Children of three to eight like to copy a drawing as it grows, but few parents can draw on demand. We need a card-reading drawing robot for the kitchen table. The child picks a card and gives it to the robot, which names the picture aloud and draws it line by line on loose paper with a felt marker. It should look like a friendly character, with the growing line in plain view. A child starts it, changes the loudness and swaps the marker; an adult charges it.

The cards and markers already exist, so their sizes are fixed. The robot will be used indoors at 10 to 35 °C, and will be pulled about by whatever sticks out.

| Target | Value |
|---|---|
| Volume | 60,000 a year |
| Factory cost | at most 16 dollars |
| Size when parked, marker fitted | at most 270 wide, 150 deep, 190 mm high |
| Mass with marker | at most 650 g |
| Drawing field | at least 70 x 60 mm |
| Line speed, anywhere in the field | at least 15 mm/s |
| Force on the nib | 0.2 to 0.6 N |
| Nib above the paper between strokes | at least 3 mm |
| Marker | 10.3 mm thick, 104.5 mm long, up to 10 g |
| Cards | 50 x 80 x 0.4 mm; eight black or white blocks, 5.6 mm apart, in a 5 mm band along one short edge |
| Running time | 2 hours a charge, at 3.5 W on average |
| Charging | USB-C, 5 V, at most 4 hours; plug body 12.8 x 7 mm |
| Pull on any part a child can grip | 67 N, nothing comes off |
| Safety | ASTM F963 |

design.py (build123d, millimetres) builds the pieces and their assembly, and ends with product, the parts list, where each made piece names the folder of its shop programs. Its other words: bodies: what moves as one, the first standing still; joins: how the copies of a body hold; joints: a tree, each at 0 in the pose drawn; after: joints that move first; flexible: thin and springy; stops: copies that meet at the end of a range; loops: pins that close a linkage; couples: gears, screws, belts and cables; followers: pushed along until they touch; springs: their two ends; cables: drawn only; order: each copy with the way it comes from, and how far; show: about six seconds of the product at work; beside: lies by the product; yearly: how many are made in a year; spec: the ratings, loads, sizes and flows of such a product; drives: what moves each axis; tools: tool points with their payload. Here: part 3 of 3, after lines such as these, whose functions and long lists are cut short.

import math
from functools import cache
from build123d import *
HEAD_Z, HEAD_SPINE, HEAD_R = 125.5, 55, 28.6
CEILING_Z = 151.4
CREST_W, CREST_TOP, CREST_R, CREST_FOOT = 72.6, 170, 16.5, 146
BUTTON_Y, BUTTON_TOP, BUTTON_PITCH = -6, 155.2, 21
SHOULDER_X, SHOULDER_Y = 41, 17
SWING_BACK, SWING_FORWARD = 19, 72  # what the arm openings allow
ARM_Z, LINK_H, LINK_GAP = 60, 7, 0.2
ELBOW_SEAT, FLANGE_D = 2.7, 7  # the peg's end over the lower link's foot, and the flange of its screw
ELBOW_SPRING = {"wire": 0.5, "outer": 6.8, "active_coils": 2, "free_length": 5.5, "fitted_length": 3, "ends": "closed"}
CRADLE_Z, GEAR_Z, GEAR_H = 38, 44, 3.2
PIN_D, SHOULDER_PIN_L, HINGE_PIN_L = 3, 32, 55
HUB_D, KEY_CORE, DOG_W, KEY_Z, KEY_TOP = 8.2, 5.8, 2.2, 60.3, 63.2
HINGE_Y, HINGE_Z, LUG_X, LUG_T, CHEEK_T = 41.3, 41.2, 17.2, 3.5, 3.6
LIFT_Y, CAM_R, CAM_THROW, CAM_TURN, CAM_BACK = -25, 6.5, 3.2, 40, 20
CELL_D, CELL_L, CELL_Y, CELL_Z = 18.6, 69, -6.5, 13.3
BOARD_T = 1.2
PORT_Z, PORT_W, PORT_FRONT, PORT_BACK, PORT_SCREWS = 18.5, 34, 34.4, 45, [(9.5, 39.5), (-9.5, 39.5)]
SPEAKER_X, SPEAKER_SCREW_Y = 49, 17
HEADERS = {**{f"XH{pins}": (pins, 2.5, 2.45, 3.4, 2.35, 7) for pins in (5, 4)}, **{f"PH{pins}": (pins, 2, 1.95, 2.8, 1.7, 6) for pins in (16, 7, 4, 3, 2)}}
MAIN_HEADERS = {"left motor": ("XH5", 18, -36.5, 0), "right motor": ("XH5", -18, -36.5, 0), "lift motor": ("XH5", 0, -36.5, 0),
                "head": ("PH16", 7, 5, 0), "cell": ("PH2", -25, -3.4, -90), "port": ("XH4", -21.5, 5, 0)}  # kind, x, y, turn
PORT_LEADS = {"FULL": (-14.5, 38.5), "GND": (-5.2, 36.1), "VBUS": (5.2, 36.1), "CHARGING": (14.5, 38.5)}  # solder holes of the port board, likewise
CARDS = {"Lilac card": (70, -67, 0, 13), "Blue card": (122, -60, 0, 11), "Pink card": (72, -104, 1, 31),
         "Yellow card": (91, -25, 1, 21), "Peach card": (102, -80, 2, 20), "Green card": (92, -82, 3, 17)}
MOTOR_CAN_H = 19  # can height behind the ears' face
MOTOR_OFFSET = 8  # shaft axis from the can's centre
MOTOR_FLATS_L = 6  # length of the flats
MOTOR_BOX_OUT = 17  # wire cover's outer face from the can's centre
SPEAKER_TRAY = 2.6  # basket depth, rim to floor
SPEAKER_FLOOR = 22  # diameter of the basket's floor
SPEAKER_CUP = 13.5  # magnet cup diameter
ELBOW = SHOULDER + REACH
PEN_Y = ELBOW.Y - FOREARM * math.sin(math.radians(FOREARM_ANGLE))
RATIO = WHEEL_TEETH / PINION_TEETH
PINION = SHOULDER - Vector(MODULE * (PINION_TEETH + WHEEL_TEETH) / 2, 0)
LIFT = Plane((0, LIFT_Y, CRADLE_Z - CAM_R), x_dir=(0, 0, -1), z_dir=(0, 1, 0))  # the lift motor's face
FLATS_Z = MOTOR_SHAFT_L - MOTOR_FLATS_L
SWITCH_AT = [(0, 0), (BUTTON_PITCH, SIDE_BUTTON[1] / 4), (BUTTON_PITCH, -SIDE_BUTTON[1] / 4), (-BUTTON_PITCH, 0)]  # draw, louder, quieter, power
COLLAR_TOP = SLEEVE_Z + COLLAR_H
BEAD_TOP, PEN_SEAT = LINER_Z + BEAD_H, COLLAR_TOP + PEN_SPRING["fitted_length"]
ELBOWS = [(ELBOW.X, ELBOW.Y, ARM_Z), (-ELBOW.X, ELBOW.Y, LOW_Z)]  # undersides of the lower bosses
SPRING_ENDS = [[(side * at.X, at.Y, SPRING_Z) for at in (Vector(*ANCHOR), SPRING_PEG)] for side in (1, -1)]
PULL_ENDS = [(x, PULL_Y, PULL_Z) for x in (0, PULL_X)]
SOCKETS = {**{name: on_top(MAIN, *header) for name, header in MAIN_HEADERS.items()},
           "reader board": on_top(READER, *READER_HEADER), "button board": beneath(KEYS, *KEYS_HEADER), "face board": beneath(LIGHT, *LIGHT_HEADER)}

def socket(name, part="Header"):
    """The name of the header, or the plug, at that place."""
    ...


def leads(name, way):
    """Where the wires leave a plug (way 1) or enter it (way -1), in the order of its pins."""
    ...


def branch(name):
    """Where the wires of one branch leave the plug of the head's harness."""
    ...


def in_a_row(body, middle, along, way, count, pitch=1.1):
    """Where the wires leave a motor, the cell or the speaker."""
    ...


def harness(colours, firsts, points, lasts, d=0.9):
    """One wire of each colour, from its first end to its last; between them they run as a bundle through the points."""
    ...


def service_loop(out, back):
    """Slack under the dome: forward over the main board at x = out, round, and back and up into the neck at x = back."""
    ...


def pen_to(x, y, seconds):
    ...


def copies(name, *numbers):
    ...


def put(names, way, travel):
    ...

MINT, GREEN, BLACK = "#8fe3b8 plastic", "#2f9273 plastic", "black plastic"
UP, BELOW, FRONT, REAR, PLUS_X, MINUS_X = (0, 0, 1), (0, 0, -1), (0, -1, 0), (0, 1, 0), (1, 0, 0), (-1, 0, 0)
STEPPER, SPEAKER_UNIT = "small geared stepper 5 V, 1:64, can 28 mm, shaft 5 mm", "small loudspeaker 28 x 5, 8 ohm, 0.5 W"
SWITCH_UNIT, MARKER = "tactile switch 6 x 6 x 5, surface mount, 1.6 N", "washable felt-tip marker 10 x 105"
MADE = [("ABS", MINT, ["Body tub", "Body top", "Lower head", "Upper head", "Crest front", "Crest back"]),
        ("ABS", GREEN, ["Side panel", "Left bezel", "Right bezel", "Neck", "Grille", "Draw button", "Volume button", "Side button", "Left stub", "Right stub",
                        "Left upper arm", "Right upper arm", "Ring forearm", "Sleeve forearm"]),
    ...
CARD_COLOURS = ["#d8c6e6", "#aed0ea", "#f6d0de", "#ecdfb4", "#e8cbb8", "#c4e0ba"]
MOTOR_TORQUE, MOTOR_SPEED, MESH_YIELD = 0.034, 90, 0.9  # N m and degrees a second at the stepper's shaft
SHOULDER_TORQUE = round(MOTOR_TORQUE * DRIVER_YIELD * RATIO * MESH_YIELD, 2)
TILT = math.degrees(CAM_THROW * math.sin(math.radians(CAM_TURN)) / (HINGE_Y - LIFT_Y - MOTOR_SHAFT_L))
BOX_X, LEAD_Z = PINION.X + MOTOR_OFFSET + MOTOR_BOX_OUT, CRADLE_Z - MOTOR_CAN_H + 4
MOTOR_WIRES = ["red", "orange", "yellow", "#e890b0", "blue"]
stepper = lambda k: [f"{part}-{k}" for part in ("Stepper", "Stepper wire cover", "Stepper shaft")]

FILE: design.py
SPEAKER_PARTS = [f"Speaker {part}-1" for part in ("basket", "cone", "gasket", "terminals")]
MARKER_PARTS = [f"Marker {part}-1" for part in ("barrel", "cone", "nib", "plug")]
LENSES = [*copies("Eye lens A", 1, 2), *copies("Eye lens B", 1, 2), "Mouth lens-1"]
KEY_CAPS = {"draw button": "Draw button-1", "louder button": "Volume button-1", "quieter button": "Volume button-2", "power button": "Side button-1"}

product = {
    "name": "Card-reading drawing robot",
    "yearly": 60000,
    "pieces": {
        **{name: {"folder": name.lower().replace(" ", "_"), "material": material, "finish": finish} for material, finish, names in MADE for name in names},
        **{name: {"folder": "card", "material": "card", "finish": f"{colour} paint"} for name, colour in zip(CARDS, CARD_COLOURS)},
        "Stepper": {"bought": STEPPER, "material": "zinc steel", "finish": "zinc steel", "grams": 38},
        "Stepper wire cover": {"bought": STEPPER, "material": "abs", "finish": "blue plastic", "grams": 1},
        "Stepper shaft": {"bought": STEPPER, "material": "steel", "finish": "steel", "grams": 2},
        "Speaker basket": {"bought": SPEAKER_UNIT, "material": "zinc steel", "finish": "zinc steel", "grams": 5.2},
        "Speaker cone": {"bought": SPEAKER_UNIT, "material": "paper or polyester film", "finish": "black", "grams": 0.16, "flexible": True},
        "Speaker gasket": {"bought": SPEAKER_UNIT, "material": "grey board", "finish": "grey", "grams": 0.08},
        "Speaker terminals": {"bought": SPEAKER_UNIT, "material": "epoxy board with solder pads", "finish": "green", "grams": 0.03},
        "Switch": {"bought": SWITCH_UNIT, "material": "pa6", "finish": BLACK, "grams": 0.25},
        "Switch plunger": {"bought": SWITCH_UNIT, "material": "pom", "finish": "grey plastic", "grams": 0.034},
        "Marker barrel": {"bought": MARKER, "material": "PP", "finish": "#a04fd0 plastic", "grams": 5.5},
        "Marker cone": {"bought": MARKER, "material": "PP", "finish": "white plastic", "grams": 0.4},
        "Marker nib": {"bought": MARKER, "material": "polyester fibre", "finish": "black", "grams": 0.1},
        "Marker plug": {"bought": MARKER, "material": "PP", "finish": "white plastic", "grams": 0.3},
        "Cell": {"bought": "lithium-ion 18650 battery 3.7 V 2200 mAh, two leads, with a protection circuit that reads its own thermistor", "material": "steel", "finish": "blue plastic", "grams": 46},
        **{f"Header {kind}": {"bought": f"JST {kind[:2]} header, {size[0]} pins, 2 A", "material": "PA6", "finish": "white plastic", "grams": 0.1 * size[0]} for kind, size in HEADERS.items()},
        **{f"Plug {kind}": {"bought": f"JST {kind[:2]} plug, {size[0]} crimp contacts, 2 A", "material": "PA6", "finish": "white plastic", "grams": 0.1 * size[0]} for kind, size in HEADERS.items()},
        "Shoulder pin": {"bought": f"ISO2338 {PIN_D}x{SHOULDER_PIN_L}"},
        "Hinge pin": {"bought": f"ISO2338 {PIN_D}x{HINGE_PIN_L}"},
        "Elbow screw": {"bought": f"flange-head screw for plastics 2.2 x 6.5, flange {FLANGE_D}", "material": "zinc steel", "finish": "zinc steel", "grams": 0.4,
                        "threads": [{"male": True, "d": 2.2, "pitch": -0.99, "from": [0, 0, 0], "to": [0, 0, -6.5]}]},
        **{name: {"bought": "TAPPING 2.2x6.5"} for name in ("Board screw", "Small screw", "Arm screw")},
        "Shell screw": {"bought": "TAPPING 2.2x9.5"},
        "Motor screw": {"bought": "TAPPING 2.9x6.5"},
        "Frame screw": {"bought": "TAPPING 2.9x9.5"},
        "Neck screw": {"bought": "TAPPING 2.9x25"},
    },
    "bodies": {
        "frame": ["Body tub-1"],
        "cradle": ["Cradle-1", "Cradle cover-1", *copies("Stepper", 1, 2), *copies("Stepper wire cover", 1, 2), *copies("Motor screw", 1, 2, 3, 4), *copies("Shoulder pin", 1, 2),
                   *copies("Small screw", 5, 6), *copies("Preload spring", 1, 2)],
        "cam": ["Lift cam-1", "Stepper shaft-3"],
        "left pinion": ["Pinion-1", "Stepper shaft-1"],
        "right pinion": ["Pinion-2", "Stepper shaft-2"],
        "left upper arm": ["Sector-1", "Left stub-1", "Left upper arm-1", "Arm screw-1", "Elbow spring-1"],
        "right upper arm": ["Sector-2", "Right stub-1", "Right upper arm-1", "Arm screw-2", "Elbow screw-2"],
        "left forearm": ["Ring forearm-1", "Elbow screw-1", "Pen collar-1", "Pen spring-1", "Pen liner-1", *MARKER_PARTS],
        "right forearm": ["Sleeve forearm-1", "Elbow spring-2"],
        **{name: [key, f"Switch plunger-{k}"] for k, (name, key) in enumerate(KEY_CAPS.items(), 1)},
    },
    "joins": [
        *[[name, "Body tub-1", "glue"] for name in ("Belly panel-1", "Side panel-1", "Side panel-2", "Base pad-1")],
        *[[name, "Frame-1", "glue"] for name in copies("Cell pad", 1, 2)],
        ["Crest back-1", "Crest front-1", "glue"], ["Speaker gasket-1", "Grille-1", "glue"],
        ["Hinge pin-1", "Frame-1", "press"], ["Lift cam-1", "Stepper shaft-3", "press"],
        *[[f"Pinion-{k}", f"Stepper shaft-{k}", "press"] for k in (1, 2)],
        *[[name, "Cradle-1", "press"] for name in copies("Shoulder pin", 1, 2)],
        ["Left stub-1", "Sector-1", "press"], ["Right stub-1", "Sector-2", "press"],
        ["Pen collar-1", "Ring forearm-1", "snap"],
        ["Marker barrel-1", "Pen liner-1", "press"],  # held by the foam's friction and changed by hand
        *[[name, "Button board-1", "solder"] for name in copies("Switch", 1, 2, 3, 4)],
        *[[socket(name), "Main board-1" if name in MAIN_HEADERS else f"{name.capitalize()}-1", "solder"] for name in SOCKETS],
        *[[socket(name, "Plug"), socket(name), "press"] for name in SOCKETS],  # friction locks, pulled by hand
    ],
    "joints": [
        {"name": "lift cam", "type": "hinge", "on": "frame", "moves": "cam", "at": LIFT.offset(FLATS_Z).origin, "axis": REAR, "range": [-CAM_BACK, CAM_TURN]},
        # Below 0 the cam leaves the cradle, which then stands on the nib and follows the paper by up to 2 mm; its range ends at 0
        {"name": "pen lift", "type": "hinge", "on": "frame", "moves": "cradle", "at": [0, HINGE_Y, HINGE_Z], "axis": MINUS_X, "range": [0, round(TILT + 0.05, 1)]},
        # An arm reaches its rear stop only while the other holds the pen away from the body. Both home at their front stops.
        {"name": "left shoulder", "type": "hinge", "on": "cradle", "moves": "left upper arm", "at": [SHOULDER_X, SHOULDER_Y, KEY_Z], "axis": BELOW, "range": [-SWING_BACK, SWING_FORWARD], "after": {"right shoulder": 25}},
        {"name": "right shoulder", "type": "hinge", "on": "cradle", "moves": "right upper arm", "at": [-SHOULDER_X, SHOULDER_Y, KEY_Z], "axis": UP, "range": [-SWING_BACK, SWING_FORWARD], "after": {"left shoulder": 25}},
        {"name": "left pinion", "type": "hinge", "on": "cradle", "moves": "left pinion", "at": [PINION.X, PINION.Y, CRADLE_Z], "axis": BELOW},
        {"name": "right pinion", "type": "hinge", "on": "cradle", "moves": "right pinion", "at": [-PINION.X, PINION.Y, CRADLE_Z], "axis": UP},
        {"name": "left elbow", "type": "hinge", "on": "left upper arm", "moves": "left forearm", "at": [ELBOW.X, ELBOW.Y, ARM_Z + LINK_H], "axis": UP},
        {"name": "right elbow", "type": "hinge", "on": "right upper arm", "moves": "right forearm", "at": [-ELBOW.X, ELBOW.Y, ARM_Z], "axis": BELOW},
        *[{"name": name, "type": "slide", "on": "frame", "moves": name, "at": [x, BUTTON_Y + y, CEILING_Z], "axis": BELOW, "range": [0, 0.25]} for name, (x, y) in zip(KEY_CAPS, SWITCH_AT)],
    ],
    "loops": [{"between": ["left forearm", "right forearm"], "at": [0, PEN_Y, ARM_Z], "axis": UP}],
    "couples": [{"follows": f"{side} pinion", "drive": f"{side} shoulder", "ratio": -RATIO, "between": [f"Pinion-{k}", f"Sector-{k}"]} for k, side in ((1, "left"), (2, "right"))],
    "followers": [{"joint": "pen lift", "between": ["Cradle-1", "Lift cam-1"], "toward": -1}],
    "stops": [{"joint": f"{side} shoulder", "at": end, "between": [f"Sector-{k}", "Cradle-1"]} for k, side in ((1, "left"), (2, "right")) for end in (-SWING_BACK, SWING_FORWARD)]
             + [{"joint": "lift cam", "at": -CAM_BACK, "between": ["Lift cam-1", "Frame-1"]}],
    "springs": [
        *[{"copy": f"Preload spring-{k}", "from": ["cradle", a], "to": [f"{side} upper arm", b]} for k, side, (a, b) in zip((1, 2), ("left", "right"), SPRING_ENDS)],
        {"copy": "Cradle spring-1", "from": ["frame", PULL_ENDS[0]], "to": ["cradle", PULL_ENDS[1]]},
        *[{"copy": f"Elbow spring-{k}", "from": [upper, [x, y, z + ELBOW_SEAT]], "to": [lower, [x, y, z + ELBOW_SEAT + ELBOW_SPRING["fitted_length"]]]}
          for k, upper, lower, (x, y, z) in zip((1, 2), ("left forearm", "right upper arm"), ("left upper arm", "right forearm"), ELBOWS)],
        {"copy": "Pen spring-1", "from": ["left forearm", [0, PEN_Y, COLLAR_TOP]], "to": ["right forearm", [0, PEN_Y, PEN_SEAT]]},
    ],
    "drives": [
        *[{"joint": f"{side} shoulder", "by": [f"Stepper-{k}", f"Stepper shaft-{k}"], "rated": SHOULDER_TORQUE, "peak": SHOULDER_TORQUE,
           "speed": round(MOTOR_SPEED / RATIO), "brake": False} for k, side in ((1, "left"), (2, "right"))],
        {"joint": "lift cam", "by": ["Stepper-3", "Stepper shaft-3"], "rated": MOTOR_TORQUE, "peak": MOTOR_TORQUE, "speed": MOTOR_SPEED, "brake": False},
    ],
    "tools": [{"on": "Ring forearm-1", "at": [0, PEN_Y, 0], "payload_kg": 0.01}],

    # Rails: VBUS 5 V 1 A from the USB-C port, to the charger (port leads), which fills the cell in under 3 hours and carries the load while the robot draws on its cable.
    #   VBAT 3.7 V 1.3 A from the protected cell through a 2 A resettable fuse (cell leads), to regulator, amplifier and load switch.
    #   +5V 0.7 A from the boost converter behind that switch, to the motors and the face. +3V3 0.2 A from the regulator, to controller, flash and reader.
    # Left, right and lift stepper, 0.19 A each: one ULN2003LV each, five wires each on XH plugs. No brakes or encoders: the steps are counted from the stops.
    # Charging and full lamps beside the port: the charger's status pins, port leads. The controller measures VBAT, VBUS and the status, and parks the pen before the cell is flat.
    # One harness with one plug serves the head. Eyes and mouth: spare channels of a ULN2003LV, face branch. Speaker: PAM8302, speaker branch.
    #   Code sensors: a 74HC4051 into an analogue input, their emitters on a MOSFET, reader branch.
    #   Four buttons: controller inputs, key branch. The power button pauses; held down, it makes the controller open the load switch, which cuts the drives.
    #   Its loop under the dome lets the head be held 50 mm above the tub while the plug goes in or out.
    "cables": [
        *[wire for side, name in ((1, "left motor"), (-1, "right motor")) for wire in harness(
            MOTOR_WIRES, in_a_row("cradle", (side * BOX_X, SHOULDER_Y, LEAD_Z), UP, (side * 0.6, -0.8, 0), 5),
            [(side * x, y, z) for x, y, z in ((46.2, 10, 23.5), (45.9, 2, 26.5), (45.5, -8, 32), (44.5, -19, 43), (40.5, -21.5, 59), (33.5, -26.5, 71.5), (23, -33, 75.3))], leads(name, -1))],
        *harness(MOTOR_WIRES, in_a_row("frame", (MOTOR_OFFSET + MOTOR_BOX_OUT, LIFT_Y - MOTOR_CAN_H + 4, LIFT.origin.Z), UP, PLUS_X, 5),
                 [(30.6, -40.3, 37), (32.8, -40.6, 50), (32.8, -40.6, 60), (27, -40.3, 69), (16, -39.6, 72.8), (6.5, -37.6, 74.3)], leads("lift motor", -1)),
        *harness(["white", "yellow", "black"], branch("keys"), [*service_loop(-6, -8), (-6, 3, 110)], leads("button board", -1)),
        *harness(["black", "red", "orange", "yellow", "green", "blue", "white"], branch("reader"),
                 [*service_loop(4, 0), (0.5, 2.5, 100), (2, 13, 106.3), (2, 29, 106), (1, 33.7, 107.8), (0.5, 35.5, 112), (0, 33.7, 116.2)], leads("reader board", -1)),
        *harness(["red", "blue", "green", "white"], branch("face"), [*service_loop(14, 7), (5, -2, 104), (0, -12, 126)], leads("face board", -1)),
        *harness(["red", "black"], branch("speaker"), [*service_loop(20, 11.5), (13, -1, 102), (21, -1, 113), (34, 0, 116.6)],
                 in_a_row("frame", (SPEAKER_X - SPEAKER_TRAY - 1.3, 0, HEAD_Z - (SPEAKER_FLOOR + SPEAKER_CUP) / 4), REAR, PLUS_X, 2, 0.2 * SPEAKER_CUP)),
        *harness(["red", "black"], in_a_row("frame", (-CELL_L / 2, CELL_Y, CELL_Z + 5.5), FRONT, MINUS_X, 2, 2),
                 [(-40.5, CELL_Y, 23), (-41.5, -9, 32), (-39.5, -17, 43), (-37, -18.5, 58), (-31, -17, 69), (-26, -8, 73)], leads("cell", -1), 1.2),
        *harness(["green", "black", "red", "yellow"], [["frame", Vector(*at, PORT_Z + BOARD_T), Vector(UP)] for at in PORT_LEADS.values()],
                 [(0, 37.6, 35), (-3, 35, 52), (-6, 29, 71), (-12, 21, 77.3), (-20.5, 10, 76)], leads("port", -1), 1.2),
    ],
    "order": [
        {"put": ["Body tub-1"]},
        put("Belly panel-1", FRONT, 25), put("Side panel-1", PLUS_X, 25), put("Side panel-2", MINUS_X, 25),
        put("Cell-1", UP, 60), put("Port board-1", UP, 45), put(copies("Board screw", 5, 6), UP, 50),
        {"group": "cradle", "steps": [
            {"put": ["Cradle-1"]}, put(stepper(1), BELOW, 15), put(stepper(2), BELOW, 15), put(copies("Motor screw", 1, 2, 3, 4), BELOW, 25),
            put(copies("Pinion", 1, 2), UP, 32), put(copies("Shoulder pin", 1, 2), UP, 35)]},
        {"group": "drive", "steps": [
            {"put": ["Frame-1"]}, put(copies("Cell pad", 1, 2), BELOW, 15), put(stepper(3), FRONT, 20), put(copies("Motor screw", 5, 6), FRONT, 25),
            {"put": ["Lift cam-1"], "path": [[0, MOTOR_FLATS_L + 0.3, 0], [0, 0, 25]]}, put("@cradle", UP, 45), put("Hinge pin-1", PLUS_X, 60)]},
        put("@drive", UP, 55), put(copies("Frame screw", 1, 2, 3, 4), UP, 60), put("Cradle spring-1", UP, 35),
        # Each sector is pressed into its stub on the bench, against an anvil through the bezel's upper hole; the three then slide onto the pin without force
        {"group": "left shoulder", "steps": [{"put": ["Left bezel-1"]}, put("Left stub-1", PLUS_X, 25), put("Sector-1", BELOW, 20)]},
        {"group": "right shoulder", "steps": [{"put": ["Right bezel-1"]}, put("Right stub-1", MINUS_X, 25), put("Sector-2", BELOW, 20)]},
        put("@left shoulder", UP, 35), put("@right shoulder", UP, 35), put(copies("Preload spring", 1, 2), UP, 30),
        put("Cradle cover-1", UP, 30), put(copies("Small screw", 5, 6), UP, 10),
        {"group": "controller", "steps": [{"put": ["Main board-1"]}, put([socket(name) for name in MAIN_HEADERS], UP, 10)]},
        put("@controller", UP, 25), put(copies("Board screw", 1, 2, 3, 4), UP, 25), put([socket(name, "Plug") for name in MAIN_HEADERS if name != "head"], UP, 15),
        {"group": "crest", "steps": [{"put": ["Crest front-1"]}, put("Crest back-1", REAR, 10)]},
        {"group": "reader", "steps": [
            {"put": ["Reader board-1"]}, put(socket("reader board"), REAR, 10), put(socket("reader board", "Plug"), REAR, 10), put("Card guide-1", REAR, 15), put(copies("Board screw", 11, 12), FRONT, 15)]},
        {"group": "keys", "steps": [
            {"put": ["Button board-1"]}, *[put([f"Switch-{k}", f"Switch plunger-{k}"], UP, 5) for k in (1, 2, 3, 4)], put(socket("button board"), BELOW, 10), put(socket("button board", "Plug"), BELOW, 10)]},
        {"group": "crown", "steps": [
            {"put": ["Upper head-1"]}, put("@crest", BELOW, 50), *[put(key, BELOW, 35) for key in KEY_CAPS.values()], put("@keys", BELOW, 30), put(copies("Board screw", 7, 8, 9, 10), BELOW, 30),
            put("@reader", BELOW, 30), put(copies("Small screw", 1, 2), BELOW, 40)]},
        {"group": "lights", "steps": [{"put": ["Face board-1"]}, put(socket("face board"), REAR, 10), put(socket("face board", "Plug"), REAR, 10)]},
        {"group": "face", "steps": [
            {"put": ["Visor-1"]}, put("Light baffle-1", REAR, 12), put(LENSES, REAR, 18), put("@lights", REAR, 10), put(copies("Shell screw", 9, 10), REAR, 22)]},
        {"group": "ear", "steps": [{"put": ["Grille-1"]}, put(SPEAKER_PARTS, MINUS_X, 10), put("Speaker clamp-1", MINUS_X, 8), put(copies("Small screw", 3, 4), MINUS_X, 12)]},
        {"group": "head", "steps": [
            {"put": ["Lower head-1"]}, put("@face", UP, 40), put("@ear", UP, 35), put("Grille-2", UP, 35), put("@crown", UP, 40), put(copies("Shell screw", 5, 6, 7, 8), BELOW, 50),
            put("Neck-1", BELOW, 10), put("Body top-1", BELOW, 10), put(copies("Neck screw", 1, 2, 3, 4), BELOW, 55)]},
        # The harness's free plug has come down through the slots of lower head, neck and body top; one gripper holds the head while the other seats it
        put(socket("head", "Plug"), UP, 15), put("@head", UP, 30), put(copies("Shell screw", 1, 2, 3, 4), BELOW, 70), put("Base pad-1", BELOW, 5),
        {"group": "forearms", "steps": [{"put": ["Ring forearm-1"]}, put("Pen liner-1", BELOW, 25), put("Sleeve forearm-1", BELOW, 20), put("Pen spring-1", BELOW, 10), put("Pen collar-1", BELOW, 6)]},
        {"group": "linkage", "steps": [
            {"put": ["@forearms"]}, put("Left upper arm-1", BELOW, 12), put("Right upper arm-1", UP, 12), put(copies("Elbow spring", 1, 2), BELOW, 8), put(copies("Elbow screw", 1, 2), BELOW, 12)]},
        put("@linkage", BELOW, 12), put(copies("Arm screw", 1, 2), BELOW, 12), put(MARKER_PARTS, UP, 80),
        *[put(f"{name}-1", PLUS_X, 110) for name in CARDS],
    ],
    "beside": [f"{name}-1" for name in CARDS],
    "show": [
        {"move": {"draw button": 0.25}, "light": True, "seconds": 0.2},
        {"move": {"draw button": 0, "lift cam": CAM_TURN}, "seconds": 0.45}, pen_to(0, -105, 0.65), {"move": {"lift cam": -12}, "seconds": 0.6},
        pen_to(25, -128, 1.3), pen_to(0, -158, 1.5), pen_to(-25, -128, 1.5), pen_to(0, -105, 1.3),
        {"move": {"lift cam": CAM_TURN}, "seconds": 0.6}, pen_to(0, PEN_Y, 0.65), {"move": {"lift cam": 0}, "seconds": 0.45},
    ],
    "spec": {"size": [None, None, CREST_TOP], "grams": 490, "volts": 3.7, "watts": 3.5, "run_hours": 2},
}
